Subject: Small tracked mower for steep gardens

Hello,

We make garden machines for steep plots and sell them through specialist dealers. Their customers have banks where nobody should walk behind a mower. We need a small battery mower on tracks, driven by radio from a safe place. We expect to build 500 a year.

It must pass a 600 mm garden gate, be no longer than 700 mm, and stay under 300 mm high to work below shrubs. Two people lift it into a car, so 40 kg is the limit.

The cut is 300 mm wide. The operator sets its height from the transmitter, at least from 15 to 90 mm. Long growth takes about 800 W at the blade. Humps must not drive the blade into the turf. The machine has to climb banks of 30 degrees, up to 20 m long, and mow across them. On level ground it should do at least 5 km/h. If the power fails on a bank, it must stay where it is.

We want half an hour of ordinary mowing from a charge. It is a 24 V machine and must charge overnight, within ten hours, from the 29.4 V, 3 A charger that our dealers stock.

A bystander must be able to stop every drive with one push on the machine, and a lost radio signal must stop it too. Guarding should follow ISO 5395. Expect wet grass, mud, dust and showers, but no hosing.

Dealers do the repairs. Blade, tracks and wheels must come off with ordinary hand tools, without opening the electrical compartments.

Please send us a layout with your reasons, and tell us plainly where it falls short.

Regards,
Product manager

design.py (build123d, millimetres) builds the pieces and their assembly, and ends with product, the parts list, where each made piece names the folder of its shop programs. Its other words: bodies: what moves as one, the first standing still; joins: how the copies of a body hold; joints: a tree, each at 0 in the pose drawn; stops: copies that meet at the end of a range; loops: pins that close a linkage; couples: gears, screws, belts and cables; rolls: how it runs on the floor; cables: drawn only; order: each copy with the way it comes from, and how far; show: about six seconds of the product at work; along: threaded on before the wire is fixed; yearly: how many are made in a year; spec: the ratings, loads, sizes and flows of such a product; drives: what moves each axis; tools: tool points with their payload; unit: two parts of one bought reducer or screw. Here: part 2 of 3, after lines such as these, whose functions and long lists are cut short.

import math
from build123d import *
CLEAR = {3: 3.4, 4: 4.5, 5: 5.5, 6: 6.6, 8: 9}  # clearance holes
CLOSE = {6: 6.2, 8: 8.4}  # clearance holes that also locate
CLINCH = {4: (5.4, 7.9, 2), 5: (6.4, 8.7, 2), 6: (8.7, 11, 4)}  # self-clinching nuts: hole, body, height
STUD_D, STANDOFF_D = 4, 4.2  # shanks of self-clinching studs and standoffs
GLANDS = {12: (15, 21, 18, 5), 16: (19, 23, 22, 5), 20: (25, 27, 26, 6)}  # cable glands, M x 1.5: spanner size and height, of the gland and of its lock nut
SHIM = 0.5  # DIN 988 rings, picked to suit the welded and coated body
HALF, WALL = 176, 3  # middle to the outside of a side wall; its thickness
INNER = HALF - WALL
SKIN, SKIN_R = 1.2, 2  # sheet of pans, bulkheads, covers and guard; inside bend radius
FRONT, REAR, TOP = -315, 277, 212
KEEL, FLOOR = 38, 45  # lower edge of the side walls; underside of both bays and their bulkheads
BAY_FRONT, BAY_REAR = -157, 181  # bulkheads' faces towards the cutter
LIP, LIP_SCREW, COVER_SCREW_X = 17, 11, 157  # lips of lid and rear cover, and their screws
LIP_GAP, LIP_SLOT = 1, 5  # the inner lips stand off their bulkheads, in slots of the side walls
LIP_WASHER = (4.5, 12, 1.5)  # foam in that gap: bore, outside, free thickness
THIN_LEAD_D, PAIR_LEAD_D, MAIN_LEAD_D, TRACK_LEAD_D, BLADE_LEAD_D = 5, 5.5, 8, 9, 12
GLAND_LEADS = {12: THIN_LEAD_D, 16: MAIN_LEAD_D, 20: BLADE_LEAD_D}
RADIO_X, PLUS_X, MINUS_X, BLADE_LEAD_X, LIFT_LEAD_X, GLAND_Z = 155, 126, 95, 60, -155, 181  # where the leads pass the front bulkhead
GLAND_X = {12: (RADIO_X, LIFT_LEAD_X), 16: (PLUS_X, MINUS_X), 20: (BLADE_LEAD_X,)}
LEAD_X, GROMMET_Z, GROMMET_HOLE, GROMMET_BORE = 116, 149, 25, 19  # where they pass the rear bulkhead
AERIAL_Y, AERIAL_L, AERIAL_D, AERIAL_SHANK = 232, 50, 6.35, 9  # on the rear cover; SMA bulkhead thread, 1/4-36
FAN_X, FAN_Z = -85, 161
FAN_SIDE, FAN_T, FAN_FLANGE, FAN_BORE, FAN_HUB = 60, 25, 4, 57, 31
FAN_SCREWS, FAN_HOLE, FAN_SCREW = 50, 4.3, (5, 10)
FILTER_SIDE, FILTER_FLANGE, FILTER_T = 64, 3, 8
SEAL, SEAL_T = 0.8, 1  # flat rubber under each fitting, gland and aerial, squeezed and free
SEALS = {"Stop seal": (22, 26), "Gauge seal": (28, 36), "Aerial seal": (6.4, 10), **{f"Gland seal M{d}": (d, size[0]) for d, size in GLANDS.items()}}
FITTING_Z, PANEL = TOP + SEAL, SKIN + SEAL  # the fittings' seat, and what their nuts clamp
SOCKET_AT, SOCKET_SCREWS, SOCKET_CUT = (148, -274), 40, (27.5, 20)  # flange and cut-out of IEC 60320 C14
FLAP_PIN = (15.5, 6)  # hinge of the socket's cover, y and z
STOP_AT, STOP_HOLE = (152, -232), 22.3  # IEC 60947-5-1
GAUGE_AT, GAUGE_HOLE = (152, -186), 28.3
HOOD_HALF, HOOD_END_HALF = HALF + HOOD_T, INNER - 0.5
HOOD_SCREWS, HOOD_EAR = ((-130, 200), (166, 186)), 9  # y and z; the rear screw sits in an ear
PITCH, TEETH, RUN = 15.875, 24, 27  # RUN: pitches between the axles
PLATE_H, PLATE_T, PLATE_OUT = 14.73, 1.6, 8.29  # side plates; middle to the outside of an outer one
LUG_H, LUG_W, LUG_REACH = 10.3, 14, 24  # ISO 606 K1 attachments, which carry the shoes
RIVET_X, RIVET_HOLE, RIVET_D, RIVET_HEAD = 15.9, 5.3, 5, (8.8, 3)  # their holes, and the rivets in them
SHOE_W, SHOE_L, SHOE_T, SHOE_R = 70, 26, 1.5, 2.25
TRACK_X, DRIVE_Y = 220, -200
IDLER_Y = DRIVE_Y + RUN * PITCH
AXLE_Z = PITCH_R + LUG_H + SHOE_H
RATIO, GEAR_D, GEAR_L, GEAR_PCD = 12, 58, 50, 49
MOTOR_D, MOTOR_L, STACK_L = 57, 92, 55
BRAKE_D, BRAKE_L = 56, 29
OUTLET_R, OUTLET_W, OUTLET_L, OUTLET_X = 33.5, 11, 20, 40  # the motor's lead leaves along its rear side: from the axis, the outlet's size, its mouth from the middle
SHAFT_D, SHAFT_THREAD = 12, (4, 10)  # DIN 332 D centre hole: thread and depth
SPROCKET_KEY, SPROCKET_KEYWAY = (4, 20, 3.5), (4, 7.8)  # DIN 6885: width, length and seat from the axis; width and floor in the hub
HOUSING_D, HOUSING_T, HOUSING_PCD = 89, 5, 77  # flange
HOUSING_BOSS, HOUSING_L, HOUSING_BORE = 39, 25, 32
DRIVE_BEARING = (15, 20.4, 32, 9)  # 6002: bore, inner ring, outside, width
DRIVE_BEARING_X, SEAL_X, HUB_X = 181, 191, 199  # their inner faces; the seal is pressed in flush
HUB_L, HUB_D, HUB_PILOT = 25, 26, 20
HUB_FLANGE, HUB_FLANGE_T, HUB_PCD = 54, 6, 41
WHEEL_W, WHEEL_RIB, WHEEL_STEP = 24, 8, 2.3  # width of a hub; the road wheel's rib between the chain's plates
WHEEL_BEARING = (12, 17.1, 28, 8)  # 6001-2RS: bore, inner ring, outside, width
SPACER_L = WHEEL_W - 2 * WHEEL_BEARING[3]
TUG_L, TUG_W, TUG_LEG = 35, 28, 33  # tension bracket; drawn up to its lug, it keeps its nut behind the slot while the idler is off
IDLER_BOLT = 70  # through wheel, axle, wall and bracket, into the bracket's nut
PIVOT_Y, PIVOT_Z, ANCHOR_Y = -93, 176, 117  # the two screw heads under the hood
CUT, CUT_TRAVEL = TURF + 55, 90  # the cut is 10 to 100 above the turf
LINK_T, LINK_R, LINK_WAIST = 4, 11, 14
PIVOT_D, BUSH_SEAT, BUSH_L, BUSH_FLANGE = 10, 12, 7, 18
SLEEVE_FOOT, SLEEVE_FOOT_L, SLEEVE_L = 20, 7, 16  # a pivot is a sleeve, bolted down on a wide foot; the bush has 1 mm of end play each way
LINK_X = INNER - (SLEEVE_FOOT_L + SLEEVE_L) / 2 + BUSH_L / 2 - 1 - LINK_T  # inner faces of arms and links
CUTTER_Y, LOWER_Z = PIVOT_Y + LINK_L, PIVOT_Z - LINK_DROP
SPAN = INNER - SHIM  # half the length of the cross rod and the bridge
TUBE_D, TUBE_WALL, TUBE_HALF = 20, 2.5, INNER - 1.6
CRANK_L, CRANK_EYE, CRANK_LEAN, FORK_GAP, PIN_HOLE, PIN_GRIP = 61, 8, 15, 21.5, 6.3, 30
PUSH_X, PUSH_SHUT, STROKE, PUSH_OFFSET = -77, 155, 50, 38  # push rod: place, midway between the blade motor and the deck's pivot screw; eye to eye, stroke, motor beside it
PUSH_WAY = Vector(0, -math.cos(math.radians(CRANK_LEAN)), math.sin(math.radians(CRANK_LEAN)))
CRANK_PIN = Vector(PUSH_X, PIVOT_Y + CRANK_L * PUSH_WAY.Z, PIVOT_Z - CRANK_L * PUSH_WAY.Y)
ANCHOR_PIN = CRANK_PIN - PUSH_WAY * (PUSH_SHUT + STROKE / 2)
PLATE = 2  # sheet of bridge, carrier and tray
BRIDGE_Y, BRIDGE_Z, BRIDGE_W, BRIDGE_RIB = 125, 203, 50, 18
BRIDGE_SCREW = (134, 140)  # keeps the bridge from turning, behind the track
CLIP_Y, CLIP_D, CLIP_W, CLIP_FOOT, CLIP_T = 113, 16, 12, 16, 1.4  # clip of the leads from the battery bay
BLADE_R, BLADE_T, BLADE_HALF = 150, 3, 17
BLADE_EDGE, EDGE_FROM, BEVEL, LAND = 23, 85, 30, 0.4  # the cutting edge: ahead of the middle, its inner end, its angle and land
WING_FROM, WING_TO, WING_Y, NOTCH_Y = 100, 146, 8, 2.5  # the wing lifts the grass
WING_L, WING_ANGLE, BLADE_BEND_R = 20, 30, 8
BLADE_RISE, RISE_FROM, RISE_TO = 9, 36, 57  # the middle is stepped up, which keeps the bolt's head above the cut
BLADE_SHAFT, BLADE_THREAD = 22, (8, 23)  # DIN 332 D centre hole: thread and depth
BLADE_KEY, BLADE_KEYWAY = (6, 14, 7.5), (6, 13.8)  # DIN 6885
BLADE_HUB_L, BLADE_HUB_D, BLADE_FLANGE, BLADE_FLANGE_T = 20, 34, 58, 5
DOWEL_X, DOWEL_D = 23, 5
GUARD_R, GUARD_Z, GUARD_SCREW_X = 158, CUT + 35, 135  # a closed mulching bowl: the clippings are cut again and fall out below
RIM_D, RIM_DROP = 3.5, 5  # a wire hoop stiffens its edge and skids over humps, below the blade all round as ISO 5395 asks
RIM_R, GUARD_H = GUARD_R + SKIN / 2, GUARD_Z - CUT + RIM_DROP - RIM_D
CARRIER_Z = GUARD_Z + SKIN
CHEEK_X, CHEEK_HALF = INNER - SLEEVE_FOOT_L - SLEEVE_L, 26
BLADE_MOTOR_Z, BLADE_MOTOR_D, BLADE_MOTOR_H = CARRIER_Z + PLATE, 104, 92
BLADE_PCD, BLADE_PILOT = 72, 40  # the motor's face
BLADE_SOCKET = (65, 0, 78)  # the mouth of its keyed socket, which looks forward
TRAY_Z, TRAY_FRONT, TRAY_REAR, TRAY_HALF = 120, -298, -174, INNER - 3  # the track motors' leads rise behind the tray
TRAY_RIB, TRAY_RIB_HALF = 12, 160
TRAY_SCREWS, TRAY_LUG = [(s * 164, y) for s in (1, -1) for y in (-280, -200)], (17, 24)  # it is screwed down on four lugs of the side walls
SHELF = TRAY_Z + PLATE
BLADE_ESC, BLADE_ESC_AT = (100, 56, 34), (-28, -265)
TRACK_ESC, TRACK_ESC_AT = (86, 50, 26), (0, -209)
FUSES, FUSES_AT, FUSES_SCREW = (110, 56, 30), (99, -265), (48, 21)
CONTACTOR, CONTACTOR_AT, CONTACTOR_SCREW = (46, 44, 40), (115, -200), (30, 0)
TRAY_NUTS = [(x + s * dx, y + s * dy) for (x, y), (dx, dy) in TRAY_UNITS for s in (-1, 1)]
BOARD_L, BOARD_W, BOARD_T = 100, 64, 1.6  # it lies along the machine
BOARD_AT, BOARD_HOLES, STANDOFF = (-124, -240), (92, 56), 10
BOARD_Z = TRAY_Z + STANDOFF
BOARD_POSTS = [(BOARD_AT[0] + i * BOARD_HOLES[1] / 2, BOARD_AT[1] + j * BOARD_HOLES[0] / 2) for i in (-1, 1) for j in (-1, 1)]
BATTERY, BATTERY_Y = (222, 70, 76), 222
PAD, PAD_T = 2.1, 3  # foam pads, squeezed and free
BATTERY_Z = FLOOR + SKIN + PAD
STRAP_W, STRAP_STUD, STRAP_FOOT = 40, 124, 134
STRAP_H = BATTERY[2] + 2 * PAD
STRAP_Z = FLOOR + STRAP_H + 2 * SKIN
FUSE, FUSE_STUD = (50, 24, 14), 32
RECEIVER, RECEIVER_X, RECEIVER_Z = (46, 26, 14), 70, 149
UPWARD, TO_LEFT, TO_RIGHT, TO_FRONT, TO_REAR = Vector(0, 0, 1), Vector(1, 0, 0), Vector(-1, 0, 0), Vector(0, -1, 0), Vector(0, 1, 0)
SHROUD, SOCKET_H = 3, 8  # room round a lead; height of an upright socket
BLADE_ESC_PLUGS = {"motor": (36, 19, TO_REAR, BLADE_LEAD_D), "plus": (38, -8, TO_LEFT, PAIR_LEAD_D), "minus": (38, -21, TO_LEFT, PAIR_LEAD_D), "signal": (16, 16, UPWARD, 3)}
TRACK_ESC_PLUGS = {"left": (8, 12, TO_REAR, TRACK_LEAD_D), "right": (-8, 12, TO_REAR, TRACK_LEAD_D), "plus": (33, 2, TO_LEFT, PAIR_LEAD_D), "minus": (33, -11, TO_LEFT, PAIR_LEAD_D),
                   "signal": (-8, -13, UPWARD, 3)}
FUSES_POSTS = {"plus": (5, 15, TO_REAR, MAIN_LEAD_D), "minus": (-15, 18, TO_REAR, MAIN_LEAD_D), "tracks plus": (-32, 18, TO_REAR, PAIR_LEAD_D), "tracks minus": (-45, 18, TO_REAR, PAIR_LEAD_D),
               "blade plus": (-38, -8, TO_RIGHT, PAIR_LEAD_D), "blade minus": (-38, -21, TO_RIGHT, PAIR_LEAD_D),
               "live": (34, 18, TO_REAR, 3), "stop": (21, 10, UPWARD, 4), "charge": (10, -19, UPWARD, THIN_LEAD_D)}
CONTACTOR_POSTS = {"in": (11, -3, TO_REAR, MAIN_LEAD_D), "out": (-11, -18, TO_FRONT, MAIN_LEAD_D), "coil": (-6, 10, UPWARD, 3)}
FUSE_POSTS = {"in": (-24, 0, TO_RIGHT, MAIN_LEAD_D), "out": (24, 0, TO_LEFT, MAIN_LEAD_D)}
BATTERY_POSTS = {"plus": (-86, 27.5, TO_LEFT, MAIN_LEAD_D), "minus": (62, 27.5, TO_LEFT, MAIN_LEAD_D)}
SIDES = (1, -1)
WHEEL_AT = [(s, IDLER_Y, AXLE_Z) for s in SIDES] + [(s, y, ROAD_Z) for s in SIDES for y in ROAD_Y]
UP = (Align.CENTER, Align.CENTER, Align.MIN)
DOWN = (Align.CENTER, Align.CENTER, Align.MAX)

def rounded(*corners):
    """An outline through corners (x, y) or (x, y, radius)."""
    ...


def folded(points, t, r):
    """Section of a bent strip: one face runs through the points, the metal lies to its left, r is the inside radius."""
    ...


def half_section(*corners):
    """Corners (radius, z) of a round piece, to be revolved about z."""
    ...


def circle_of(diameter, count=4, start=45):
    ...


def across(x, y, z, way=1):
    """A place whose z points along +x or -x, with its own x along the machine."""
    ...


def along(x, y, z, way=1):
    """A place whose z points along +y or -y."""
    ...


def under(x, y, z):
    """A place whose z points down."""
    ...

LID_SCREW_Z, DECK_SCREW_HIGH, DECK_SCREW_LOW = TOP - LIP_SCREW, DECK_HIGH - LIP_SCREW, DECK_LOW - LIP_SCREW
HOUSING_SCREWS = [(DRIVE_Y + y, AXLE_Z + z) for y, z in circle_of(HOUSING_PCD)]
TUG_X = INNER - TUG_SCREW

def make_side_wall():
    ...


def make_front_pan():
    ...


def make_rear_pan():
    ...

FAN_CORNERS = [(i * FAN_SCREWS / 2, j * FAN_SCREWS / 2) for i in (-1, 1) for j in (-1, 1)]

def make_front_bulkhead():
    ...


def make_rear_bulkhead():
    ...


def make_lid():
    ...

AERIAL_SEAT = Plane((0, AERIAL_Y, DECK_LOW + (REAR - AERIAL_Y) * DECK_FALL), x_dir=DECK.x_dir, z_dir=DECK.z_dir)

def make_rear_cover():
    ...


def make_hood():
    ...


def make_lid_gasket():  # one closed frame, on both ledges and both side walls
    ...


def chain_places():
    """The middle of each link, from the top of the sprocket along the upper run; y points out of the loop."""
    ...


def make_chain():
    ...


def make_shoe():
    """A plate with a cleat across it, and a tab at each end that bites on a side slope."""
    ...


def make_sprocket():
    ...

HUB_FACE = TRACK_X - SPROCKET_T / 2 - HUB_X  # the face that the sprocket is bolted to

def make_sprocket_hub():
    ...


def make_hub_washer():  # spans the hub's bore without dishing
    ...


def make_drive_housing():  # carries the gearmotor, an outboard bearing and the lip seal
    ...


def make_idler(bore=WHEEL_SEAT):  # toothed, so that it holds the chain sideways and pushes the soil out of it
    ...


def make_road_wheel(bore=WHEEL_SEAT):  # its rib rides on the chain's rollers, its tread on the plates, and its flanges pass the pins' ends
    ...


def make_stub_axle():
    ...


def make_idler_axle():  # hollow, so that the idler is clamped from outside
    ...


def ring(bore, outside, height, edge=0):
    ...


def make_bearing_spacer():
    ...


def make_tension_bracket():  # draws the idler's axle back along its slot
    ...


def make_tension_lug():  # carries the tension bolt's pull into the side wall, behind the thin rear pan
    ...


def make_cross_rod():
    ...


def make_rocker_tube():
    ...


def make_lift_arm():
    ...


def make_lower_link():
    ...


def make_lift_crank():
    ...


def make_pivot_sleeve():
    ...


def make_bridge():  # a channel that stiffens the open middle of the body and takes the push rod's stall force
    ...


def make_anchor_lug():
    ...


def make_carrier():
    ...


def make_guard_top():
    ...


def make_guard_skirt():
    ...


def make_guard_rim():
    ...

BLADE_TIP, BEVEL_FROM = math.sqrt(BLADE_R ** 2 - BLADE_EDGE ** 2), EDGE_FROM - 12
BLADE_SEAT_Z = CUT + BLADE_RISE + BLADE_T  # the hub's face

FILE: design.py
def make_blade():  # turns clockwise seen from above, which tightens its bolt
    rise, fall = WING_L * math.sin(math.radians(WING_ANGLE)), WING_L * math.cos(math.radians(WING_ANGLE))
    arm = [(BEVEL_FROM, -BLADE_HALF, 10), (EDGE_FROM, -BLADE_EDGE), (BLADE_TIP, -BLADE_EDGE), (BLADE_TIP, NOTCH_Y), (WING_FROM - 8, NOTCH_Y, 8), (WING_FROM - 34, BLADE_HALF, 20)]
    ground, step = (BLADE_T + 1 - LAND) / math.tan(math.radians(BEVEL)), RISE_TO + BLADE_T
    with BuildPart() as blade:
        extrude(rounded(*arm, *[(-c[0], -c[1], *c[2:]) for c in arm]), BLADE_T)
        Box(2 * step, 2 * BLADE_EDGE, 4 * BLADE_T, mode=Mode.SUBTRACT)
        extrude(Plane.XZ * folded([(-step, 0), (-RISE_TO, 0), (-RISE_FROM, BLADE_RISE), (RISE_FROM, BLADE_RISE), (RISE_TO, 0), (step, 0)], BLADE_T, BLADE_BEND_R), BLADE_HALF, both=True)
        wing = extrude(Plane.YZ.offset(WING_FROM) * folded([(0, 0), (WING_Y, 0), (WING_Y + fall, rise)], BLADE_T, BLADE_BEND_R), WING_TO - WING_FROM, mode=Mode.PRIVATE)
        bevel = extrude(Plane.YZ.offset(BEVEL_FROM) * rounded((-BLADE_EDGE, LAND), (ground - BLADE_EDGE, BLADE_T + 1), (-BLADE_EDGE, BLADE_T + 1)), BLADE_R, mode=Mode.PRIVATE)
        with PolarLocations(0, 2):
            add(wing)
            add(bevel, mode=Mode.SUBTRACT)
        with BuildSketch(Plane.XY.offset(BLADE_RISE)):
            Circle(CLOSE[8] / 2)
            with GridLocations(2 * DOWEL_X, 0, 2, 1):
                Circle(CLEAR[5] / 2)
        extrude(amount=BLADE_T, mode=Mode.SUBTRACT)
    return blade.part


def make_blade_hub():
    r, b, f = BLADE_HUB_D / 2, BLADE_SHAFT / 2, BLADE_FLANGE / 2
    with BuildPart() as hub:
        revolve(half_section((b, 0.5), (b + 0.5, 0), (f - 0.5, 0), (f, 0.5), (f, BLADE_FLANGE_T - 0.5), (f - 0.5, BLADE_FLANGE_T), (r, BLADE_FLANGE_T), (r, BLADE_HUB_L - 0.5),
                             (r - 0.5, BLADE_HUB_L), (b + 0.5, BLADE_HUB_L), (b, BLADE_HUB_L - 0.5)), Axis.Z)
        Box(BLADE_KEYWAY[1], BLADE_KEYWAY[0], BLADE_HUB_L, align=(Align.MIN, Align.CENTER, Align.MIN), mode=Mode.SUBTRACT)
        with GridLocations(2 * DOWEL_X, 0, 2, 1):
            Cylinder(DOWEL_D / 2, BLADE_FLANGE_T, align=UP, mode=Mode.SUBTRACT)
    return hub.part


# ---------------------------------------------------------------- electrics
def make_tray():
    section = folded([(TRAY_FRONT, TRAY_RIB), (TRAY_FRONT, 0), (TRAY_REAR - PLATE, 0), (TRAY_REAR - PLATE, PLATE - TRAY_RIB)], PLATE, PLATE)
    with BuildPart() as tray:
        extrude(Plane.YZ * section, TRAY_RIB_HALF, both=True)
        with BuildSketch():
            with Locations((0, (TRAY_FRONT + TRAY_REAR) / 2)):
                RectangleRounded(2 * TRAY_HALF, TRAY_REAR - TRAY_FRONT - 5 * PLATE, 2)
        extrude(amount=PLATE)
        with BuildSketch():
            with Locations(*TRAY_SCREWS):
                Circle(CLEAR[5] / 2)  # wide for M4, to take the scatter of the welded lugs
            with Locations(*TRAY_NUTS):
                Circle(CLINCH[4][0] / 2)
            with Locations(*BOARD_POSTS):
                Circle(STANDOFF_D / 2)
        extrude(amount=PLATE, mode=Mode.SUBTRACT)
    return tray.part


def make_tray_lug():
    wall, w = INNER - TRAY_SCREWS[0][0], TRAY_LUG[1] / 2
    with BuildPart() as lug:
        with BuildSketch():
            add(rounded((wall, -w), (wall, w), (wall - TRAY_LUG[0], w, 6), (wall - TRAY_LUG[0], -w, 6)))
            Circle(CLINCH[4][0] / 2, mode=Mode.SUBTRACT)
        extrude(amount=PLATE)
    return lug.part


def make_control_board():
    with BuildPart() as board:
        with BuildSketch():
            Rectangle(BOARD_L, BOARD_W)
            with GridLocations(*BOARD_HOLES, 2, 2):
                Circle(1.6, mode=Mode.SUBTRACT)
        extrude(amount=BOARD_T)
    return board.part


def make_battery_strap():
    x, top = BATTERY[0] / 2 + 1.5, STRAP_H
    with BuildPart() as strap:
        extrude(Plane.XZ * folded([(-STRAP_FOOT, 0), (-x, 0), (-x, top), (x, top), (x, 0), (STRAP_FOOT, 0)], SKIN, SKIN_R), STRAP_W / 2, both=True)
        with GridLocations(2 * STRAP_STUD, 0, 2, 1):
            Cylinder(CLEAR[4] / 2, 4 * SKIN, mode=Mode.SUBTRACT)
        with Locations((-FUSE_STUD, 0, top), (FUSE_STUD, 0, top)):
            Cylinder(STUD_D / 2, 4 * SKIN, mode=Mode.SUBTRACT)
    return strap.part


def make_battery_pad():
    with BuildPart() as pad:
        with BuildSketch():
            RectangleRounded(BATTERY[0] - 8, STRAP_W, 5)
        extrude(amount=PAD_T)
    return pad.part


# ---------------------------------------------------------------- bought units
def keyseat(key, z):
    """A round-ended keyseat along z on the +x side of a shaft."""
    width, length, floor = key
    with BuildPart() as seat:
        with BuildSketch(Plane.YZ.offset(floor)):
            with Locations((0, z)):
                SlotOverall(length, width, rotation=90)
        extrude(amount=width)
    return seat.part


def parallel_key(width, length):
    with BuildPart() as key:
        with BuildSketch():
            SlotOverall(length, width)
        extrude(amount=width)
        chamfer(key.edges().filter_by(Plane.XY), 0.2)
    return key.part


def key_place(key, z):
    return Plane((key[2], 0, z), x_dir=(0, 0, 1), z_dir=(1, 0, 0)).location


SHAFT_STEP, SHAFT_END, KEY_Z = HUB_X - INNER, HUB_X - INNER + HUB_L - 0.5, HUB_X - INNER + HUB_L / 2 - 0.5


def make_gearbox():
    r, pilot = GEAR_D / 2, DRIVE_BEARING_X - INNER - 0.2
    with BuildPart() as case:
        revolve(half_section((4.2, -GEAR_L), (r - 0.5, -GEAR_L), (r, 0.5 - GEAR_L), (r, -0.5), (r - 0.5, 0), (HOUSING_BORE / 2 - 0.01, 0), (HOUSING_BORE / 2 - 0.01, pilot - 0.5), (HOUSING_BORE / 2 - 0.5, pilot),
                             (12, pilot), (12, pilot - 2), (8.55, pilot - 2), (8.55, -16), (24, -16), (24, 5 - GEAR_L), (4.2, 5 - GEAR_L)), Axis.Z)
        with Locations(*circle_of(GEAR_PCD, start=0)):
            Cylinder(2.5, 12, align=DOWN, mode=Mode.SUBTRACT)
    return case.part


def make_gearbox_output():  # planet carrier and output shaft
    seat, journal, r = DRIVE_BEARING_X - INNER, DRIVE_BEARING[0] / 2 - 0.015, SHAFT_D / 2 - 0.01
    with BuildPart() as output:
        revolve(half_section((0, -24), (22, -24), (22, -16.2), (8.5, -16.2), (8.5, seat), (journal, seat), (journal, SHAFT_STEP - 0.5), (7, SHAFT_STEP), (r, SHAFT_STEP), (r, SHAFT_END - 0.5), (r - 0.5, SHAFT_END), (0, SHAFT_END)), Axis.Z)
        with Locations(*[(x, y, -24) for x, y in circle_of(28, 3)]):
            Cylinder(9.7, 20, align=DOWN)
        add(keyseat(SPROCKET_KEY, KEY_Z), mode=Mode.SUBTRACT)
        with Locations((0, 0, SHAFT_END)):
            Cylinder(SHAFT_THREAD[0] / 2, SHAFT_THREAD[1], align=DOWN, mode=Mode.SUBTRACT)
    return output.part


def make_track_motor():
    r, front, rear = MOTOR_D / 2, -GEAR_L, -GEAR_L - MOTOR_L
    with BuildPart() as case:
        revolve(half_section((4.05, rear), (r - 1, rear), (r, rear + 1), (r, front), (4.05, front), (4.05, front - 9), (r - 2.5, front - 9), (r - 2.5, rear + 12), (4.05, rear + 12)), Axis.Z)
        with Locations((r - 1, 0, OUTLET_X - INNER)):
            Box(OUTLET_R + OUTLET_W / 2 - r + 1, OUTLET_W, OUTLET_L, align=(Align.MIN, Align.CENTER, Align.MIN))  # outlet of the one lead for motor, sensors and brake
    return case.part


def make_track_stator():
    r, front = MOTOR_D / 2 - 2.5, -GEAR_L - 17
    rear = front - STACK_L
    with BuildPart() as stator:
        revolve(half_section((16, front + 6, 2), (16, front), (14.5, front), (14.5, rear), (16, rear), (16, rear - 6, 2), (r - 2, rear - 6, 2), (r - 2, rear), (r, rear), (r, front), (r - 2, front), (r - 2, front + 6, 2)), Axis.Z)
    return stator.part


def make_track_rotor():  # with the sun pinion and the brake's disc
    z, rear = -GEAR_L - 17, -GEAR_L - MOTOR_L
    with BuildPart() as rotor:
        revolve(half_section((0, -25), (4, -25), (4, z), (14, z), (14, z - STACK_L), (4, z - STACK_L), (4, rear - 0.15), (20, rear - 0.15), (20, rear - 5), (7, rear - 5), (7, rear - 12), (0, rear - 12)), Axis.Z)
    return rotor.part


def make_track_brake():
    r, z = BRAKE_D / 2, -GEAR_L - MOTOR_L
    with BuildPart() as brake:
        revolve(half_section((21, z), (r, z), (r, z - BRAKE_L + 1), (r - 1, z - BRAKE_L), (0, z - BRAKE_L), (0, z - 14), (7.5, z - 14), (7.5, z - 5.15), (21, z - 5.15)), Axis.Z)
    return brake.part


def make_blade_motor():
    r, h = BLADE_MOTOR_D / 2, BLADE_MOTOR_H
    with BuildPart() as case:
        revolve(half_section((12.55, -4), (BLADE_PILOT / 2 - 0.5, -4), (BLADE_PILOT / 2, -3.5), (BLADE_PILOT / 2, 0), (r - 1, 0), (r, 1), (r, h - 16), (r + 2, h - 16), (r + 2, h - 3, 3), (20, h - 3), (18, h), (0, h),
                             (0, h - 4), (6.05, h - 4), (6.05, h - 14), (r - 3, h - 14), (r - 3, 15), (12.55, 15)), Axis.Z)
        with Locations(*circle_of(BLADE_PCD)):
            Cylinder(3, 12, align=UP, mode=Mode.SUBTRACT)
        with Locations(BLADE_SOCKET):
            Box(2 * (BLADE_SOCKET[0] - r + 2), 22, BLADE_LEAD_D + 2 * SHROUD, align=(Align.CENTER, Align.MIN, Align.CENTER))
    return case.part


def make_blade_stator():
    r = BLADE_MOTOR_D / 2 - 3
    with BuildPart() as stator:
        revolve(half_section((29, 18, 3), (r - 3, 18, 3), (r - 3, 28), (r, 28), (r, 64), (r - 3, 64), (r - 3, 74, 3), (29, 74, 3), (29, 64), (27, 64), (27, 28), (29, 28)), Axis.Z)
    return stator.part


BLADE_STEP = BLADE_SEAT_Z + BLADE_HUB_L - BLADE_MOTOR_Z
BLADE_SHAFT_END, BLADE_KEY_Z = BLADE_STEP - BLADE_HUB_L + 1, BLADE_STEP - BLADE_HUB_L / 2


def make_blade_rotor():
    r = BLADE_SHAFT / 2 - 0.01
    with BuildPart() as rotor:
        revolve(half_section((0, BLADE_SHAFT_END), (r - 0.5, BLADE_SHAFT_END), (r, BLADE_SHAFT_END + 0.5), (r, BLADE_STEP), (12.5, BLADE_STEP), (12.5, 15.2), (14, 15.2), (14, 28), (26.5, 28), (26.5, 64), (12, 64),
                             (12, BLADE_MOTOR_H - 14.2), (6, BLADE_MOTOR_H - 14.2), (6, BLADE_MOTOR_H - 5), (0, BLADE_MOTOR_H - 5)), Axis.Z)
        add(keyseat(BLADE_KEY, BLADE_KEY_Z), mode=Mode.SUBTRACT)
        with Locations((0, 0, BLADE_SHAFT_END)):
            Cylinder(BLADE_THREAD[0] / 2, BLADE_THREAD[1], align=UP, mode=Mode.SUBTRACT)
    return rotor.part


def make_push_rod_housing():  # the rear eye's pin lies along x, the motor beside the tube
    with BuildPart() as housing:
        with BuildSketch(Plane.XY.offset(14)):
            with Locations((-PUSH_OFFSET / 2, 0)):
                SlotCenterToCenter(PUSH_OFFSET, 44)
        extrude(amount=30)
        fillet(housing.edges().group_by(Axis.Z)[0] + housing.edges().group_by(Axis.Z)[-1], 2.5)
        Box(20, 20, 16, align=UP)
        with Locations(across(0, 0, 0)):
            Cylinder(10, 20)
            Cylinder(3.2, 20, mode=Mode.SUBTRACT)
        revolve(half_section((0, 44), (16.5, 44), (16.5, PUSH_SHUT - 31), (18, PUSH_SHUT - 31), (18, PUSH_SHUT - 17), (0, PUSH_SHUT - 17)), Axis.Z)
        with Locations((0, 0, 44)):
            Cylinder(10.1, PUSH_SHUT, align=UP, mode=Mode.SUBTRACT)
    return housing.part


def make_push_rod_motor():
    with BuildPart() as motor:
        with Locations((-PUSH_OFFSET, 0, 44)):
            Cylinder(17, 58, align=UP)
        fillet(motor.edges().group_by(Axis.Z)[-1], 3)
        with Locations((-PUSH_OFFSET, 0, 102)):
            Cylinder(5, 6, align=UP)  # cable gland
    return motor.part


def make_push_rod():  # the deck's weight keeps it on its nut; it lifts off when the guard rides up a hump, and never presses the deck down
    with BuildPart() as rod:
        with Locations((0, 0, 10)):
            Cylinder(10, PUSH_SHUT - 34, align=DOWN)
        chamfer(rod.edges().group_by(Axis.Z)[-1], 2)
        with Locations(across(0, 0, 0)):
            Cylinder(3.2, 30, mode=Mode.SUBTRACT)
    return rod.part


def mouth(plug, top):
    """Where a lead leaves its shroud, on a unit's top."""
    x, y, way, d = plug
    return Vector(x, y, top + (SOCKET_H if way == UPWARD else d / 2 + SHROUD))


def shroud(plug, top):
    """An insulating hood over one terminal, or a keyed socket."""
    way, size = plug[2], plug[3] + 2 * SHROUD
    with BuildPart() as hood:
        with Locations(Plane(mouth(plug, top), z_dir=way)):
            Box(size, size, SOCKET_H if way == UPWARD else size, align=DOWN)
    return hood.part


def controller(length, width, height, plugs):
    """A finned aluminium case on a flange, with its sockets on top."""
    with BuildPart() as case:
        with BuildSketch():
            RectangleRounded(length + 26, width - 16, 4)
            with GridLocations(length + 14, 0, 2, 1):
                Circle(CLEAR[4] / 2, mode=Mode.SUBTRACT)
        extrude(amount=PLATE)
        Box(length, width, height, align=UP)
        with Locations((min(plug[0] for plug in plugs.values()) - 10, 0, height)):
            with GridLocations(0, 5, 1, int(width / 5) - 1):
                Box(length, 3, 4, align=(Align.MAX, Align.CENTER, Align.MAX), mode=Mode.SUBTRACT)
        add([shroud(plug, height) for plug in plugs.values()])
    return case.part


def make_blade_controller():
    return controller(*BLADE_ESC, BLADE_ESC_PLUGS)


def make_track_controller():
    return controller(*TRACK_ESC, TRACK_ESC_PLUGS)


def footed_box(length, width, height, screw, posts):
    """A moulded case with two opposite ears for its screws, and shrouded terminals on top."""
    x, y = screw
    with BuildPart() as case:
        with BuildSketch():
            RectangleRounded(length, width, 3)
        extrude(amount=height)
        with BuildSketch():
            with Locations((x, y), (-x, -y)):
                RectangleRounded(14, 14, 3)
        extrude(amount=height, mode=Mode.SUBTRACT)
        with BuildSketch():
            with Locations((x - 4, y), (4 - x, -y)):
                RectangleRounded(20, 14, 3)
            with Locations((x, y), (-x, -y)):
                Circle(CLEAR[4] / 2, mode=Mode.SUBTRACT)
        extrude(amount=PLATE)
        add([shroud(post, height) for post in posts.values()])
    return case.part


def make_fuse_block():
    return footed_box(*FUSES, FUSES_SCREW, FUSES_POSTS)


def make_contactor():
    return footed_box(*CONTACTOR, CONTACTOR_SCREW, CONTACTOR_POSTS)


def make_main_fuse():
    return footed_box(*FUSE, (FUSE_STUD, 0), FUSE_POSTS)


def make_receiver():  # its plug is at the +x end, its aerial's at the other
    with BuildPart() as receiver:
        Box(*RECEIVER, align=UP)
        fillet(receiver.edges().filter_by(Axis.Z), 2)
    return receiver.part


def make_aerial():  # stands upright in the open, behind the hood
    with BuildPart() as aerial:
        revolve(half_section((0, -AERIAL_SHANK), (AERIAL_D / 2, -AERIAL_SHANK), (AERIAL_D / 2, 0), (5, 0), (5, 9), (4, 10), (3.5, AERIAL_L, 2), (0, AERIAL_L)), Axis.Z)
    return aerial.part


def make_battery():
    with BuildPart() as battery:
        Box(*BATTERY, align=UP)
        fillet(battery.edges(), 4)
        add([shroud(post, BATTERY[2]) for post in BATTERY_POSTS.values()])
    return battery.part


def make_fan_frame():  # the air leaves past the struts, at z = 0
    with BuildPart() as frame:
        with BuildSketch(Plane.XY, Plane.XY.offset(FAN_T - FAN_FLANGE)):
            RectangleRounded(FAN_SIDE, FAN_SIDE, 4)
        extrude(amount=FAN_FLANGE)
        Cylinder(FAN_SIDE / 2 - 0.2, FAN_T, align=UP)
        Cylinder(FAN_BORE / 2, FAN_T, align=UP, mode=Mode.SUBTRACT)
        with BuildSketch():
            Circle(FAN_HUB / 2)
            with PolarLocations(FAN_BORE / 4, 3, 180):
                Rectangle(FAN_BORE / 2 + 1, 3.8)
        extrude(amount=3)
        with Locations(*FAN_CORNERS):
            Cylinder(FAN_HOLE / 2, FAN_T, align=UP, mode=Mode.SUBTRACT)
    return frame.part


def make_fan_rotor():  # with flat blades
    low, high = 3, FAN_T - 0.5
    with BuildPart() as rotor:
        with Locations((0, 0, (low + high) / 2)):
            Cylinder(FAN_HUB / 2, high - low)
            with PolarLocations((FAN_HUB + FAN_BORE) / 4 - 2.5, 7):
                Box((FAN_BORE - FAN_HUB) / 2, 1, 22, rotation=(40, 0, 0))
    return rotor.part


def make_fan_filter():  # a grille over a foam mat, which isn't drawn
    with BuildPart() as grille:
        with BuildSketch():
            RectangleRounded(FILTER_SIDE, FILTER_SIDE, 5)
            with Locations(*FAN_CORNERS):
                Circle(CLEAR[5] / 2, mode=Mode.SUBTRACT)
        extrude(amount=FILTER_FLANGE)
        Cylinder(FAN_SIDE / 2, FILTER_T, align=UP)
        Cylinder(FAN_BORE / 2, FILTER_T - 2, align=UP, mode=Mode.SUBTRACT)
        with BuildSketch():
            with GridLocations(0, 6, 1, 9):
                Rectangle(FAN_BORE, 4)
            Circle(FAN_BORE / 2, mode=Mode.INTERSECT)
        extrude(amount=FILTER_T, mode=Mode.SUBTRACT)
    return grille.part


def make_stop_body():
    with BuildPart() as body:
        revolve(half_section((0, -13), (11, -13), (11, 0), (13, 0), (13, 4), (12, 5), (8.1, 5), (8.1, -5), (0, -5)), Axis.Z)
    return body.part


def make_stop_head():
    with BuildPart() as head:
        revolve(half_section((0, -0.8), (8, -0.8), (8, 9.2), (13.2, 9.2), (13.2, 4.5), (14.5, 4.5), (17, 18), (19.5, 19.5), (19.5, 24.5, 2), (0, 25.5)), Axis.Z)
    return head.part


def panel_nut(bore, outside):
    with BuildPart() as nut:
        with Locations((0, 0, -PANEL)):
            Cylinder(outside / 2, 6, align=DOWN)
            with PolarLocations(outside / 2, 12):
                Cylinder(1.2, 6, align=DOWN, mode=Mode.SUBTRACT)
            Cylinder(bore / 2, 6, align=DOWN, mode=Mode.SUBTRACT)
    return nut.part


def make_stop_contacts():
    with BuildPart() as contacts:
        with Locations((0, 0, -13)):
            Box(29.5, 29.5, 6, align=DOWN)
        with Locations((-5, 0, -19), (5, 0, -19)):
            Box(9.7, 34, 22, align=DOWN)
    return contacts.part


def make_gauge():
    with BuildPart() as gauge:
        revolve(half_section((0, -22), (14, -22), (14, 0), (18.5, 0), (18.5, 1.5), (16.5, 3), (0, 3)), Axis.Z)
        with Locations((0, 9, 3)):
            Box(20, 4, 0.6, align=DOWN, mode=Mode.SUBTRACT)  # window of the charge bar
        with Locations((0, -4, 3)):
            Cylinder(5.5, 0.6, align=DOWN, mode=Mode.SUBTRACT)
            Cylinder(4.5, 1.2)  # test button
    return gauge.part


SOCKET_FLANGE = ((-26, -3, 4), (-14, -14, 6), (14, -14, 6), (26, -3, 4), (26, 3, 4), (14, 13), (14, 19, 2), (-14, 19, 2), (-14, 13), (-26, 3, 4))
SOCKET_BODY = (SOCKET_CUT[0] - 0.4, SOCKET_CUT[1] - 0.4, 2.3)


def make_socket_seal():  # tight on the screws, so that their holes are closed too
    with BuildPart() as seal:
        with BuildSketch():
            add(rounded(*SOCKET_FLANGE))
            RectangleRounded(*SOCKET_BODY, mode=Mode.SUBTRACT)
            with GridLocations(SOCKET_SCREWS, 0, 2, 1):
                Circle(1.4, mode=Mode.SUBTRACT)
        extrude(amount=SEAL_T)
    return seal.part


def make_charge_socket():
    with BuildPart() as socket:
        extrude(rounded(*SOCKET_FLANGE), 3)
        with BuildSketch():
            RectangleRounded(*SOCKET_BODY)
        extrude(amount=-16)
        extrude(Plane.XY.offset(3) * rounded((-12.3, -8.3), (12.3, -8.3), (12.3, 3.3), (7.3, 8.3), (-7.3, 8.3), (-12.3, 3.3)), -16.5, mode=Mode.SUBTRACT)
        with Locations((-7, -2, -22), (7, -2, -22), Location((0, 2, -22), (0, 0, 90))):
            Box(2, 4, 23, align=UP)  # the middle pin lies crosswise, so that no mains lead goes in
        with Locations(*[(s * 12, FLAP_PIN[0], 3) for s in SIDES]):
            Box(3, 5, 5.5, align=UP)
        with Locations(across(0, *FLAP_PIN)):
            Cylinder(1, 27)
        with GridLocations(SOCKET_SCREWS, 0, 2, 1):
            Cylinder(CLEAR[3] / 2, 8, mode=Mode.SUBTRACT)
    return socket.part


def make_socket_cover():
    with BuildPart() as cover:
        extrude(Plane.XY.offset(3) * rounded((-15, -11.5, 3), (15, -11.5, 3), (15, 11.5, 3), (-15, 11.5, 3)), 4)
        chamfer(cover.edges().group_by(Axis.Z)[-1], 1)
        with Locations((0, -12.5, 4.5)):
            Box(9, 4, 1.5, align=UP)  # finger tab
        with Locations((0, 13, 4.5)):
            Box(20.6, 5, 2.5, align=UP)
        with Locations(across(0, *FLAP_PIN)):
            Cylinder(2.4, 20.6)
            Cylinder(1.1, 20.6, mode=Mode.SUBTRACT)
    return cover.part


# ---------------------------------------------------------------- standard parts
def screw(d, length, head, socket=None):
    """A shank under a head, which is given by the corners of its half section."""
    with BuildPart() as part:
        revolve(half_section((0, -length), (0.4 * d, -length), (d / 2, 0.1 * d - length), (d / 2, 0), *head, (0, head[-1][1])), Axis.Z)
        with BuildSketch(Plane.XY.offset(head[-1][1])):
            if socket:
                RegularPolygon(socket / 2, 6, major_radius=False)
            else:
                Rectangle(d, 0.22 * d)
                Rectangle(0.22 * d, d)
        extrude(amount=-0.55 * head[-1][1], mode=Mode.SUBTRACT)
    return part.part


def cap_screw(d, length):
    r = {5: 4.25, 6: 5}[d]
    return screw(d, length, [(r, 0), (r, 0.9 * d), (0.9 * r, d)], d - 1)


def button_screw(d, length):
    r, k, key = {4: (3.8, 2.2, 2.5), 5: (4.75, 2.75, 3), 6: (5.25, 3.3, 4)}[d]
    return screw(d, length, [(r, 0), (r, 0.15 * k), (0.9 * r, 0.42 * k), (0.7 * r, 0.77 * k), (0.46 * r, k)], key)


def pan_screw(d, length):
    r, k = {3: (2.8, 2.4), 4: (4, 3.1), 5: (4.5, 2.6)}[d]
    return screw(d, length, [(r, 0), (r, 0.45 * k), (0.85 * r, 0.78 * k), (0.6 * r, k)])


def make_flange_screw():
    return screw(8, 16, [(9, 0), (9, 1.4), (6.8, 1.6), (6.2, 2.8), (5, 3.9), (3.4, 4.6)], 5)


def hexagon_nut(d, flats, height, collar=0):
    with BuildPart() as part:
        with BuildSketch():
            RegularPolygon(flats / 2, 6, major_radius=False)
        extrude(amount=height)
        if collar:
            Cylinder(0.45 * flats, height + collar, align=UP)
        Cylinder(d / 2, 4 * height, mode=Mode.SUBTRACT)
    return part.part


def nylon_nut(d):
    return hexagon_nut(d, *{3: (5.5, 2.4, 1.6), 4: (7, 3.2, 1.8), 5: (8, 4.7, 1.5), 6: (10, 5.2, 1.8), 8: (13, 6.8, 2.4)}[d])


def hex_bolt(length):
    with BuildPart() as bolt:
        with BuildSketch():
            RegularPolygon(6.5, 6, major_radius=False)
        extrude(amount=5.3)
        Cylinder(4, length, align=DOWN)
    return bolt.part


def make_idler_bolt():  # its flange bears on the inner ring of the bearing
    with BuildPart() as bolt:
        with BuildSketch():
            RegularPolygon(6.5, 6, major_radius=False)
        extrude(amount=8)
        Cylinder(8.5, 1.5, align=UP)
        Cylinder(4, IDLER_BOLT, align=DOWN)
    return bolt.part


def clinch_nut(d):
    hole, body, height = CLINCH[d]
    with BuildPart() as part:
        revolve(half_section((d / 2, -0.9), (hole / 2, -0.9), (hole / 2, 0), (body / 2, 0), (body / 2, height), (d / 2, height)), Axis.Z)
    return part.part


def make_stud():
    with BuildPart() as stud:
        Cylinder(STUD_D / 2, 12, align=UP)
        chamfer(stud.edges().group_by(Axis.Z)[-1], 0.4)
    return stud.part


def make_blade_pin():  # ISO 8746; its three ridges bite into the hub and are drawn flat
    r = DOWEL_D / 2
    with BuildPart() as pin:
        with BuildSketch(Plane.XZ):
            with BuildLine():
                TangentArc((0, 3), (4.4, 0), tangent=(1, 0))
                Polyline((4.4, 0), (r, 0), (r, -8.5), (r - 0.6, -10), (0, -10), (0, 3))
            make_face()
        revolve(axis=Axis.Z)
    return pin.part


def make_rivet():
    grip, r, k = SHOE_T + PLATE_T, RIVET_HEAD[0] / 2, RIVET_HEAD[1]
    dome = (r * r + k * k) / (2 * k)
    with BuildPart() as rivet:
        with BuildSketch(Plane.XZ):
            with BuildLine():
                Polyline((r, 0), (RIVET_D / 2, 0), (RIVET_D / 2, -grip), (r, -grip))
                RadiusArc((r, 0), (0, k), -dome)
                RadiusArc((r, -grip), (0, -grip - k), dome)
                Line((0, k), (0, -grip - k))
            make_face()
        revolve(axis=Axis.Z)
    return rivet.part


FORK_W = FORK_GAP + 2 * LINK_T


def make_clevis_pin():
    with BuildPart() as part:
        revolve(half_section((0, 2), (4.5, 2), (5, 1.5), (5, 0), (3, 0), (3, -PIN_GRIP), (2.5, -PIN_GRIP), (2.5, -PIN_GRIP - 0.75), (3, -PIN_GRIP - 0.75), (3, -PIN_GRIP - 2.5), (2.5, -PIN_GRIP - 3), (0, -PIN_GRIP - 3)), Axis.Z)
    return part.part


def make_e_clip():
    with BuildPart() as clip:
        with BuildSketch():
            Circle(5.5)
            Circle(2.5, mode=Mode.SUBTRACT)
            Polygon((0, -2.05), (6, -2.05), (6, 2.05), (0, 2.05), align=None, mode=Mode.SUBTRACT)
        extrude(amount=0.7)
    return clip.part


def flanged_bush(bore, length, flange):
    r = bore / 2 + 1
    with BuildPart() as bush:
        revolve(half_section((bore / 2, 1 - length), (r - 0.4, 1 - length), (r, 1.7 - length), (r, 0), (flange / 2, 0), (flange / 2, 1), (bore / 2, 1)), Axis.Z)
    return bush.part


def grommet(hole, bore, panel):
    """A flange on one side; on the other a cone that snaps through the hole."""
    r = hole / 2
    with BuildPart() as part:
        revolve(half_section((bore / 2, 2), (r + 2.5, 2, 0.8), (r + 2.5, 0), (r, 0), (r, -panel), (r + 1, -panel), (r + 1, -panel - 0.6), (r - 0.5, -panel - 3), (bore / 2, -panel - 3)), Axis.Z)
    return part.part


def gland(d):
    """Body, insert and dome nut, as tightened on a lead."""
    flats, height, _, nut = GLANDS[d]
    with BuildPart() as part:
        revolve(half_section((0, -nut - 2), (d / 2 - 0.7, -nut - 2), (d / 2, -nut - 1.3), (d / 2, SEAL), (0.48 * flats, SEAL), (0.48 * flats, height, 0.2 * flats), (0, height)), Axis.Z)
        for low, high in ((SEAL, 5), (6, 0.64 * height)):
            with BuildSketch(Plane.XY.offset(low)):
                RegularPolygon(flats / 2, 6, major_radius=False)
            extrude(amount=high - low)
        Cylinder(GLAND_LEADS[d] / 2, 4 * height, mode=Mode.SUBTRACT)
    return part.part


def make_lip_seal():  # drawn as fitted, with its lips spread by the shaft
    with BuildPart() as seal:
        revolve(half_section((16, 0), (16, 7), (7.5, 7), (7.5, 6), (8.5, 5), (7.5, 2), (8.5, 1), (10.5, 1), (10.5, 5.5), (14, 5.5), (14, 0)), Axis.Z)
    return seal.part


def make_cable_clip():
    r = CLIP_D / 2
    with BuildPart() as clip:
        with BuildSketch(Plane.XZ):
            with Locations((0, r + CLIP_T)):
                Circle(r + CLIP_T)
            Rectangle(CLIP_FOOT + CLIP_W / 2, 2 * CLIP_T, align=(Align.MIN, Align.MIN))
            with Locations((0, r + CLIP_T)):
                Circle(r, mode=Mode.SUBTRACT)
        extrude(amount=CLIP_W / 2, both=True)
        with Locations((CLIP_FOOT, 0)):
            Cylinder(2.65, 8, mode=Mode.SUBTRACT)
    return clip.part


if __name__ == "__main__":
    wall, shoe, rivet, axle, spacer, road_wheel, idler = make_side_wall(), make_shoe(), make_rivet(), make_stub_axle(), make_bearing_spacer(), make_road_wheel(), make_idler()
    chain, sprocket, hub, housing = make_chain(), make_sprocket(), make_sprocket_hub(), make_drive_housing()
    m4_nut, m5_nut, m6_nut, flange_screw = clinch_nut(4), clinch_nut(5), clinch_nut(6), make_flange_screw()
    button_m4, button_m5, button_m6, cap_m6, washer_m6 = button_screw(4, 8), button_screw(5, 8), button_screw(6, 12), cap_screw(6, 14), ring(6.4, 18, 1.6)

    pan_m3, pan_m4 = pan_screw(3, 10), pan_screw(4, 8)
    wheel_inner, wheel_outer = ring(*WHEEL_BEARING[:2], WHEEL_BEARING[3]), ring(*WHEEL_BEARING[1:], 0.3)
    link_bush, sleeve, pivot_screw = flanged_bush(PIVOT_D, BUSH_L, BUSH_FLANGE), make_pivot_sleeve(), button_screw(6, 30)
    lock_m4, lock_m6, lock_m8, stud = nylon_nut(4), nylon_nut(6), nylon_nut(8), make_stud()

    loops = [across(s * TRACK_X, DRIVE_Y, AXLE_Z) for s in SIDES]
    shoes = [loop * link * Plane((0, LUG_H, 0), x_dir=(0, 0, 1), z_dir=(0, 1, 0)).location for loop in loops for link in chain_places()[::2]]
    drives = [across(s * INNER, DRIVE_Y, AXLE_Z, s) for s in SIDES]
    wheels = [across(s * TRACK_X, y, z, s) for s, y, z in WHEEL_AT]
    bearings = [w * Pos(0, 0, z) for w in wheels for z in (-WHEEL_W / 2, SPACER_L / 2)]
    cutter, blade_motor = Pos(0, CUTTER_Y), Pos(0, CUTTER_Y, BLADE_MOTOR_Z)
    blade_seat = Pos(0, CUTTER_Y, BLADE_SEAT_Z)
    push = Plane(ANCHOR_PIN, x_dir=(1, 0, 0), z_dir=PUSH_WAY).location
    fork = [PUSH_X + FORK_GAP / 2, PUSH_X - FORK_GAP / 2 - LINK_T]
    link_x = [LINK_X, -LINK_X - LINK_T]
    pivots = [across(s * CHEEK_X, CUTTER_Y, z, s) for z in (PIVOT_Z, LOWER_Z) for s in SIDES] + [across(s * INNER, PIVOT_Y, LOWER_Z, -s) for s in SIDES]
    fan, inlet, aerial = along(FAN_X, BAY_FRONT - SKIN - FAN_T, FAN_Z), along(FAN_X, BAY_FRONT, FAN_Z), AERIAL_SEAT.location
    covers = [(FRONT + SKIN, LID_SCREW_Z, -1), (REAR - SKIN, DECK_SCREW_LOW, 1), (BAY_FRONT, LID_SCREW_Z, 1), (BAY_REAR, DECK_SCREW_HIGH, -1)]
    socket, stop, gauge = Pos(*SOCKET_AT, FITTING_Z), Pos(*STOP_AT, FITTING_Z), Pos(*GAUGE_AT, FITTING_Z)

    assembly = Compound(children=[
        *[across(x, 0, 0) * wall for x in (INNER, -HALF)],  # Side wall
        Location() * make_front_pan(),  # Front pan-1
        Location() * make_rear_pan(),  # Rear pan-1
        Pos(0, BAY_FRONT) * make_front_bulkhead(),  # Front bulkhead-1
        Pos(0, BAY_REAR) * make_rear_bulkhead(),  # Rear bulkhead-1
        Location() * make_lid(),  # Lid-1
        Location() * make_rear_cover(),  # Rear cover-1
        Location() * make_hood(),  # Hood-1
        under(0, (FRONT + SKIN + BAY_FRONT) / 2, TOP - SKIN) * make_lid_gasket(),  # Lid gasket-1
        *[along(s * COVER_SCREW_X, y - way * SKIN, z, -way) * m4_nut for y, z, way in covers for s in SIDES],  # Clinch nut M4
        *[across(s * INNER, y, z, -s) * m4_nut for s in SIDES for y, z in HOOD_SCREWS],  # Clinch nut M4
        *[under(x, y, TRAY_Z - PLATE) * m4_nut for x, y in TRAY_SCREWS],  # Clinch nut M4
        *[under(x, y, TRAY_Z) * m4_nut for x, y in TRAY_NUTS],  # Clinch nut M4
        *[across(s * (SPAN - PLATE), *BRIDGE_SCREW, -s) * m5_nut for s in SIDES],  # Clinch nut M5
        *[Pos(s * GUARD_SCREW_X, CUTTER_Y, BLADE_MOTOR_Z) * m5_nut for s in SIDES],  # Clinch nut M5
        *[across(s * INNER, y, z, -s) * m6_nut for s in SIDES for y, z in HOUSING_SCREWS],  # Clinch nut M6
        *[along(s * COVER_SCREW_X, y + way * SKIN, z, way) * pan_m4 for y, z, way in covers[:2] for s in SIDES],  # Cover screw
        *[across(s * HOOD_HALF, y, z, s) * pan_m4 for s in SIDES for y, z in HOOD_SCREWS],  # Hood screw
        *[along(s * COVER_SCREW_X, y + way * (LIP_GAP + SKIN), z, way) * button_m4 for y, z, way in covers[2:] for s in SIDES],  # Lip screw
        *[along(s * COVER_SCREW_X, y + way * LIP_GAP, z, -way) * ring(*LIP_WASHER) for y, z, way in covers[2:] for s in SIDES],  # Lip washer
        *[Pos(x, y, SHELF) * button_m4 for x, y in TRAY_SCREWS],  # Button screw M4
        *[Pos(x, y, SHELF + PLATE) * button_m4 for x, y in TRAY_NUTS],  # Button screw M4
        *[along(x, BAY_FRONT, GLAND_Z) * gland(12) for x in GLAND_X[12]],  # Gland M12
        *[along(x, BAY_FRONT + SEAL, GLAND_Z, -1) * ring(*SEALS["Gland seal M12"], SEAL_T) for x in GLAND_X[12]],  # Gland seal M12
        *[along(x, BAY_FRONT - SKIN, GLAND_Z, -1) * hexagon_nut(12, *GLANDS[12][2:]) for x in GLAND_X[12]],  # Gland nut M12
        *[along(x, BAY_FRONT, GLAND_Z) * gland(16) for x in GLAND_X[16]],  # Gland M16
        *[along(x, BAY_FRONT + SEAL, GLAND_Z, -1) * ring(*SEALS["Gland seal M16"], SEAL_T) for x in GLAND_X[16]],  # Gland seal M16
        *[along(x, BAY_FRONT - SKIN, GLAND_Z, -1) * hexagon_nut(16, *GLANDS[16][2:]) for x in GLAND_X[16]],  # Gland nut M16
        *[along(x, BAY_FRONT, GLAND_Z) * gland(20) for x in GLAND_X[20]],  # Gland M20
        *[along(x, BAY_FRONT + SEAL, GLAND_Z, -1) * ring(*SEALS["Gland seal M20"], SEAL_T) for x in GLAND_X[20]],  # Gland seal M20
        *[along(x, BAY_FRONT - SKIN, GLAND_Z, -1) * hexagon_nut(20, *GLANDS[20][2:]) for x in GLAND_X[20]],  # Gland nut M20
        along(LEAD_X, BAY_REAR, GROMMET_Z, -1) * grommet(GROMMET_HOLE, GROMMET_BORE, SKIN),  # Grommet-1
        fan * make_fan_frame(),  # Fan frame-1
        fan * make_fan_rotor(),  # Fan rotor-1
        inlet * make_fan_filter(),  # Fan filter-1
        *[inlet * Pos(x, y, FILTER_FLANGE) * pan_screw(*FAN_SCREW) for x, y in FAN_CORNERS],  # Fan screw

        *[loop * chain for loop in loops],  # Chain
        *[place * shoe for place in shoes],  # Shoe
        *[place * Pos(x, 0, SHOE_T) * rivet for place in shoes for x in (-RIVET_X, RIVET_X)],  # Rivet

        *[d * make_gearbox() for d in drives],  # Gearbox
        *[d * make_gearbox_output() for d in drives],  # Gearbox output
        *[d * make_track_motor() for d in drives],  # Track motor
        *[d * make_track_stator() for d in drives],  # Track stator
        *[d * make_track_rotor() for d in drives],  # Track rotor
        *[d * make_track_brake() for d in drives],  # Track brake
        *[d * housing for d in drives],  # Drive housing
        *[d * Pos(x, y, WALL + HOUSING_T) * cap_screw(5, 16) for d in drives for x, y in circle_of(GEAR_PCD, start=0)],  # Gearbox screw
        *[d * Pos(x, y, WALL + HOUSING_T) * cap_m6 for d in drives for x, y in circle_of(HOUSING_PCD)],  # Cap screw M6
        *[d * Pos(0, 0, DRIVE_BEARING_X - INNER) * ring(*DRIVE_BEARING[:2], DRIVE_BEARING[3]) for d in drives],  # Drive bearing inner
        *[d * Pos(0, 0, DRIVE_BEARING_X - INNER) * ring(*DRIVE_BEARING[1:], 0.3) for d in drives],  # Drive bearing outer
        *[d * Pos(0, 0, SEAL_X - INNER) * make_lip_seal() for d in drives],  # Lip seal
        *[d * key_place(SPROCKET_KEY, KEY_Z) * parallel_key(*SPROCKET_KEY[:2]) for d in drives],  # Sprocket key
        *[d * Pos(0, 0, SHAFT_STEP) * hub for d in drives],  # Sprocket hub
        *[d * Pos(0, 0, SHAFT_STEP + HUB_FACE) * sprocket for d in drives],  # Sprocket
        *[d * Pos(x, y, SHAFT_STEP + HUB_L) * cap_m6 for d in drives for x, y in circle_of(HUB_PCD)],  # Cap screw M6
        *[d * Pos(0, 0, SHAFT_STEP + HUB_L) * make_hub_washer() for d in drives],  # Hub washer
        *[d * Pos(0, 0, SHAFT_STEP + HUB_L + WALL) * button_screw(4, 12) for d in drives],  # Hub screw

        *[across(s * HALF, y, z, s) * make_idler_axle() for s, y, z in WHEEL_AT[:2]],  # Idler axle
        *[across(s * HALF, y, z, s) * axle for s, y, z in WHEEL_AT[2:]],  # Stub axle
        *[across(s * INNER, y, z, -s) * flange_screw for s, y, z in WHEEL_AT[2:]],  # Flange screw
        *[w * Rot(0, 0, 180 / TEETH) * idler for w in wheels[:2]],  # Idler
        *[w * road_wheel for w in wheels[2:]],  # Road wheel
        *[b * wheel_inner for b in bearings],  # Wheel bearing inner
        *[b * wheel_outer for b in bearings],  # Wheel bearing outer
        *[w * Pos(0, 0, -SPACER_L / 2) * spacer for w in wheels],  # Bearing spacer
        *[w * Pos(0, 0, WHEEL_W / 2) * make_idler_bolt() for w in wheels[:2]],  # Idler bolt
        *[w * Pos(0, 0, WHEEL_W / 2) * washer_m6 for w in wheels[2:]],  # End washer
        *[w * Pos(0, 0, WHEEL_W / 2 + 1.6) * button_m6 for w in wheels[2:]],  # Button screw M6
        *[across(s * INNER, IDLER_Y, AXLE_Z, -s) * make_tension_bracket() for s in SIDES],  # Tension bracket
        *[along(s * TUG_X, REAR - 2 * SKIN, AXLE_Z, -1) * Rot(0, 0, 90 - 90 * s) * make_tension_lug() for s in SIDES],  # Tension lug
        *[along(s * TUG_X, REAR - SKIN, AXLE_Z) * ring(8.4, 16, 1.6) for s in SIDES],  # Tension washer
        *[along(s * TUG_X, REAR - SKIN + 1.6, AXLE_Z) * hex_bolt(35) for s in SIDES],  # Tension bolt
        *[across(s * (INNER - LINK_T), IDLER_Y, AXLE_Z, -s) * hexagon_nut(8, 13, 6.8) for s in SIDES],  # Bracket nut
        *[along(s * TUG_X, IDLER_Y + TUG_L - LINK_T, AXLE_Z, -1) * hexagon_nut(8, 13, 6.8) for s in SIDES],  # Bracket nut

        across(0, PIVOT_Y, PIVOT_Z) * make_cross_rod(),  # Cross rod-1
        across(0, PIVOT_Y, PIVOT_Z) * make_rocker_tube(),  # Rocker tube-1
        *[across(s * TUBE_HALF, PIVOT_Y, PIVOT_Z, s) * flanged_bush(14, 12, 22) for s in SIDES],  # Rocker bush
        *[across(x, PIVOT_Y, PIVOT_Z) * make_lift_arm() for x in link_x],  # Lift arm
        *[across(x, PIVOT_Y, PIVOT_Z) * Rot(0, 0, 90 - CRANK_LEAN) * make_lift_crank() for x in fork],  # Lift crank
        *[across(x, PIVOT_Y, LOWER_Z) * make_lower_link() for x in link_x],  # Lower link
        *[across(s * (LINK_X + LINK_T), CUTTER_Y, z, s) * link_bush for z in (PIVOT_Z, LOWER_Z) for s in SIDES],  # Link bush
        *[across(s * (LINK_X + LINK_T), PIVOT_Y, LOWER_Z, s) * link_bush for s in SIDES],  # Link bush
        *[p * sleeve for p in pivots],  # Pivot sleeve
        *[p * Pos(0, 0, SLEEVE_L) * washer_m6 for p in pivots],  # End washer
        *[p * Pos(0, 0, SLEEVE_L + 1.6) * pivot_screw for p in pivots[:4]],  # Deck pivot
        *[p * under(0, 0, -WALL) * pivot_screw for p in pivots[4:]],  # Wall pivot
        *[p * under(0, 0, -PLATE) * lock_m6 for p in pivots[:4]],  # Lock nut M6
        *[p * Pos(0, 0, SLEEVE_L + 1.6) * lock_m6 for p in pivots[4:]],  # Lock nut M6
        *[across(s * HALF, y, PIVOT_Z, s) * flange_screw for y in (PIVOT_Y, ANCHOR_Y) for s in SIDES],  # Flange screw
        *[across(s * SPAN, y, PIVOT_Z, s) * ring(8, 14, SHIM) for y in (PIVOT_Y, ANCHOR_Y) for s in SIDES],  # Shim M8
        *[across(s * SPAN, *BRIDGE_SCREW, s) * ring(5, 10, SHIM) for s in SIDES],  # Shim M5
        *[across(s * (SPAN - PLATE), ANCHOR_Y, PIVOT_Z, -s) * lock_m8 for s in SIDES],  # Lock nut M8
        Pos(0, BRIDGE_Y, BRIDGE_Z) * make_bridge(),  # Bridge-1
        *[across(x, ANCHOR_PIN.Y, ANCHOR_PIN.Z) * make_anchor_lug() for x in fork],  # Anchor lug
        *[across(s * HALF, *BRIDGE_SCREW, s) * button_m5 for s in SIDES],  # Button screw M5
        push * make_push_rod_housing(),  # Push rod housing-1
        push * make_push_rod_motor(),  # Push rod motor-1
        push * Pos(0, 0, PUSH_SHUT + STROKE / 2) * make_push_rod(),  # Push rod-1
        *[across(PUSH_X + FORK_W / 2, p.Y, p.Z) * make_clevis_pin() for p in (ANCHOR_PIN, CRANK_PIN)],  # Clevis pin
        *[across(PUSH_X + FORK_W / 2 - PIN_GRIP - 0.72, p.Y, p.Z) * Rot(0, 0, -90) * make_e_clip() for p in (ANCHOR_PIN, CRANK_PIN)],  # E-clip

        cutter * Pos(0, 0, CARRIER_Z) * make_carrier(),  # Carrier-1
        cutter * Pos(0, 0, GUARD_Z) * make_guard_top(),  # Guard top-1
        cutter * Pos(0, 0, GUARD_Z - GUARD_H) * make_guard_skirt(),  # Guard skirt-1
        cutter * Pos(0, 0, GUARD_Z - GUARD_H - RIM_D / 2) * make_guard_rim(),  # Guard rim-1
        *[cutter * under(s * GUARD_SCREW_X, 0, GUARD_Z) * button_m5 for s in SIDES],  # Button screw M5
        *[cutter * under(x, y, GUARD_Z) * button_m6 for x, y in circle_of(BLADE_PCD)],  # Button screw M6
        blade_motor * make_blade_motor(),  # Blade motor-1
        blade_motor * make_blade_stator(),  # Blade stator-1
        blade_motor * make_blade_rotor(),  # Blade rotor-1
        blade_motor * key_place(BLADE_KEY, BLADE_KEY_Z) * parallel_key(*BLADE_KEY[:2]),  # Blade key-1
        blade_seat * make_blade_hub(),  # Blade hub-1
        *[blade_seat * Pos(s * DOWEL_X, 0, BLADE_FLANGE_T) * make_blade_pin() for s in SIDES],  # Blade pin
        cutter * Pos(0, 0, CUT) * make_blade(),  # Blade-1
        blade_seat * under(0, 0, -BLADE_T) * ring(8.4, 30, 2),  # Blade washer-1
        blade_seat * under(0, 0, -BLADE_T - 2) * hex_bolt(25),  # Blade bolt-1

        Pos(0, 0, TRAY_Z) * make_tray(),  # Tray-1
        *[Pos(x, y, TRAY_Z - PLATE) * Rot(0, 0, 180 * (x < 0)) * make_tray_lug() for x, y in TRAY_SCREWS],  # Tray lug
        *[Pos(x, y, TRAY_Z) * ring(3, STANDOFF_D, STANDOFF) for x, y in BOARD_POSTS],  # Standoff
        Pos(*BOARD_AT, BOARD_Z) * Rot(0, 0, 90) * make_control_board(),  # Control board-1
        *[Pos(x, y, BOARD_Z + BOARD_T) * pan_m3 for x, y in BOARD_POSTS],  # Board screw
        Pos(*BLADE_ESC_AT, SHELF) * make_blade_controller(),  # Blade controller-1
        Pos(*TRACK_ESC_AT, SHELF) * make_track_controller(),  # Track controller-1
        Pos(*FUSES_AT, SHELF) * make_fuse_block(),  # Fuse block-1
        Pos(*CONTACTOR_AT, SHELF) * make_contactor(),  # Contactor-1
        along(RECEIVER_X, REAR - 2 * SKIN, RECEIVER_Z, -1) * make_receiver(),  # Receiver-1
        aerial * Pos(0, 0, SEAL) * make_aerial(),  # Aerial-1
        aerial * under(0, 0, SEAL) * ring(*SEALS["Aerial seal"], SEAL_T),  # Aerial seal-1
        aerial * under(0, 0, -SKIN) * hexagon_nut(AERIAL_D, 8, 2),  # Aerial nut-1
        *[place * make_battery_pad() for place in (Pos(0, BATTERY_Y, FLOOR + SKIN), under(0, BATTERY_Y, STRAP_Z - SKIN))],  # Battery pad
        Pos(0, BATTERY_Y, BATTERY_Z) * make_battery(),  # Battery-1
        Pos(0, BATTERY_Y, FLOOR + SKIN) * make_battery_strap(),  # Battery strap-1
        Pos(0, BATTERY_Y, STRAP_Z) * make_main_fuse(),  # Main fuse-1
        *[Pos(s * x, BATTERY_Y, z) * stud for x, z in ((STRAP_STUD, FLOOR), (FUSE_STUD, STRAP_Z - SKIN)) for s in SIDES],  # Stud
        *[Pos(s * x, BATTERY_Y, z) * lock_m4 for x, z in ((STRAP_STUD, FLOOR + 2 * SKIN), (FUSE_STUD, STRAP_Z + PLATE)) for s in SIDES],  # Lock nut M4
        under(LEAD_X, CLIP_Y, BRIDGE_Z - PLATE) * make_cable_clip(),  # Cable clip-1
        Pos(LEAD_X + CLIP_FOOT, CLIP_Y, BRIDGE_Z) * button_screw(5, 12),  # Clamp screw-1
        under(LEAD_X + CLIP_FOOT, CLIP_Y, BRIDGE_Z - PLATE - 2 * CLIP_T) * nylon_nut(5),  # Lock nut M5-1
        stop * make_stop_body(),  # Stop body-1
        stop * make_stop_head(),  # Stop head-1
        stop * under(0, 0, 0) * ring(*SEALS["Stop seal"], SEAL_T),  # Stop seal-1
        stop * panel_nut(22, 29),  # Stop nut-1
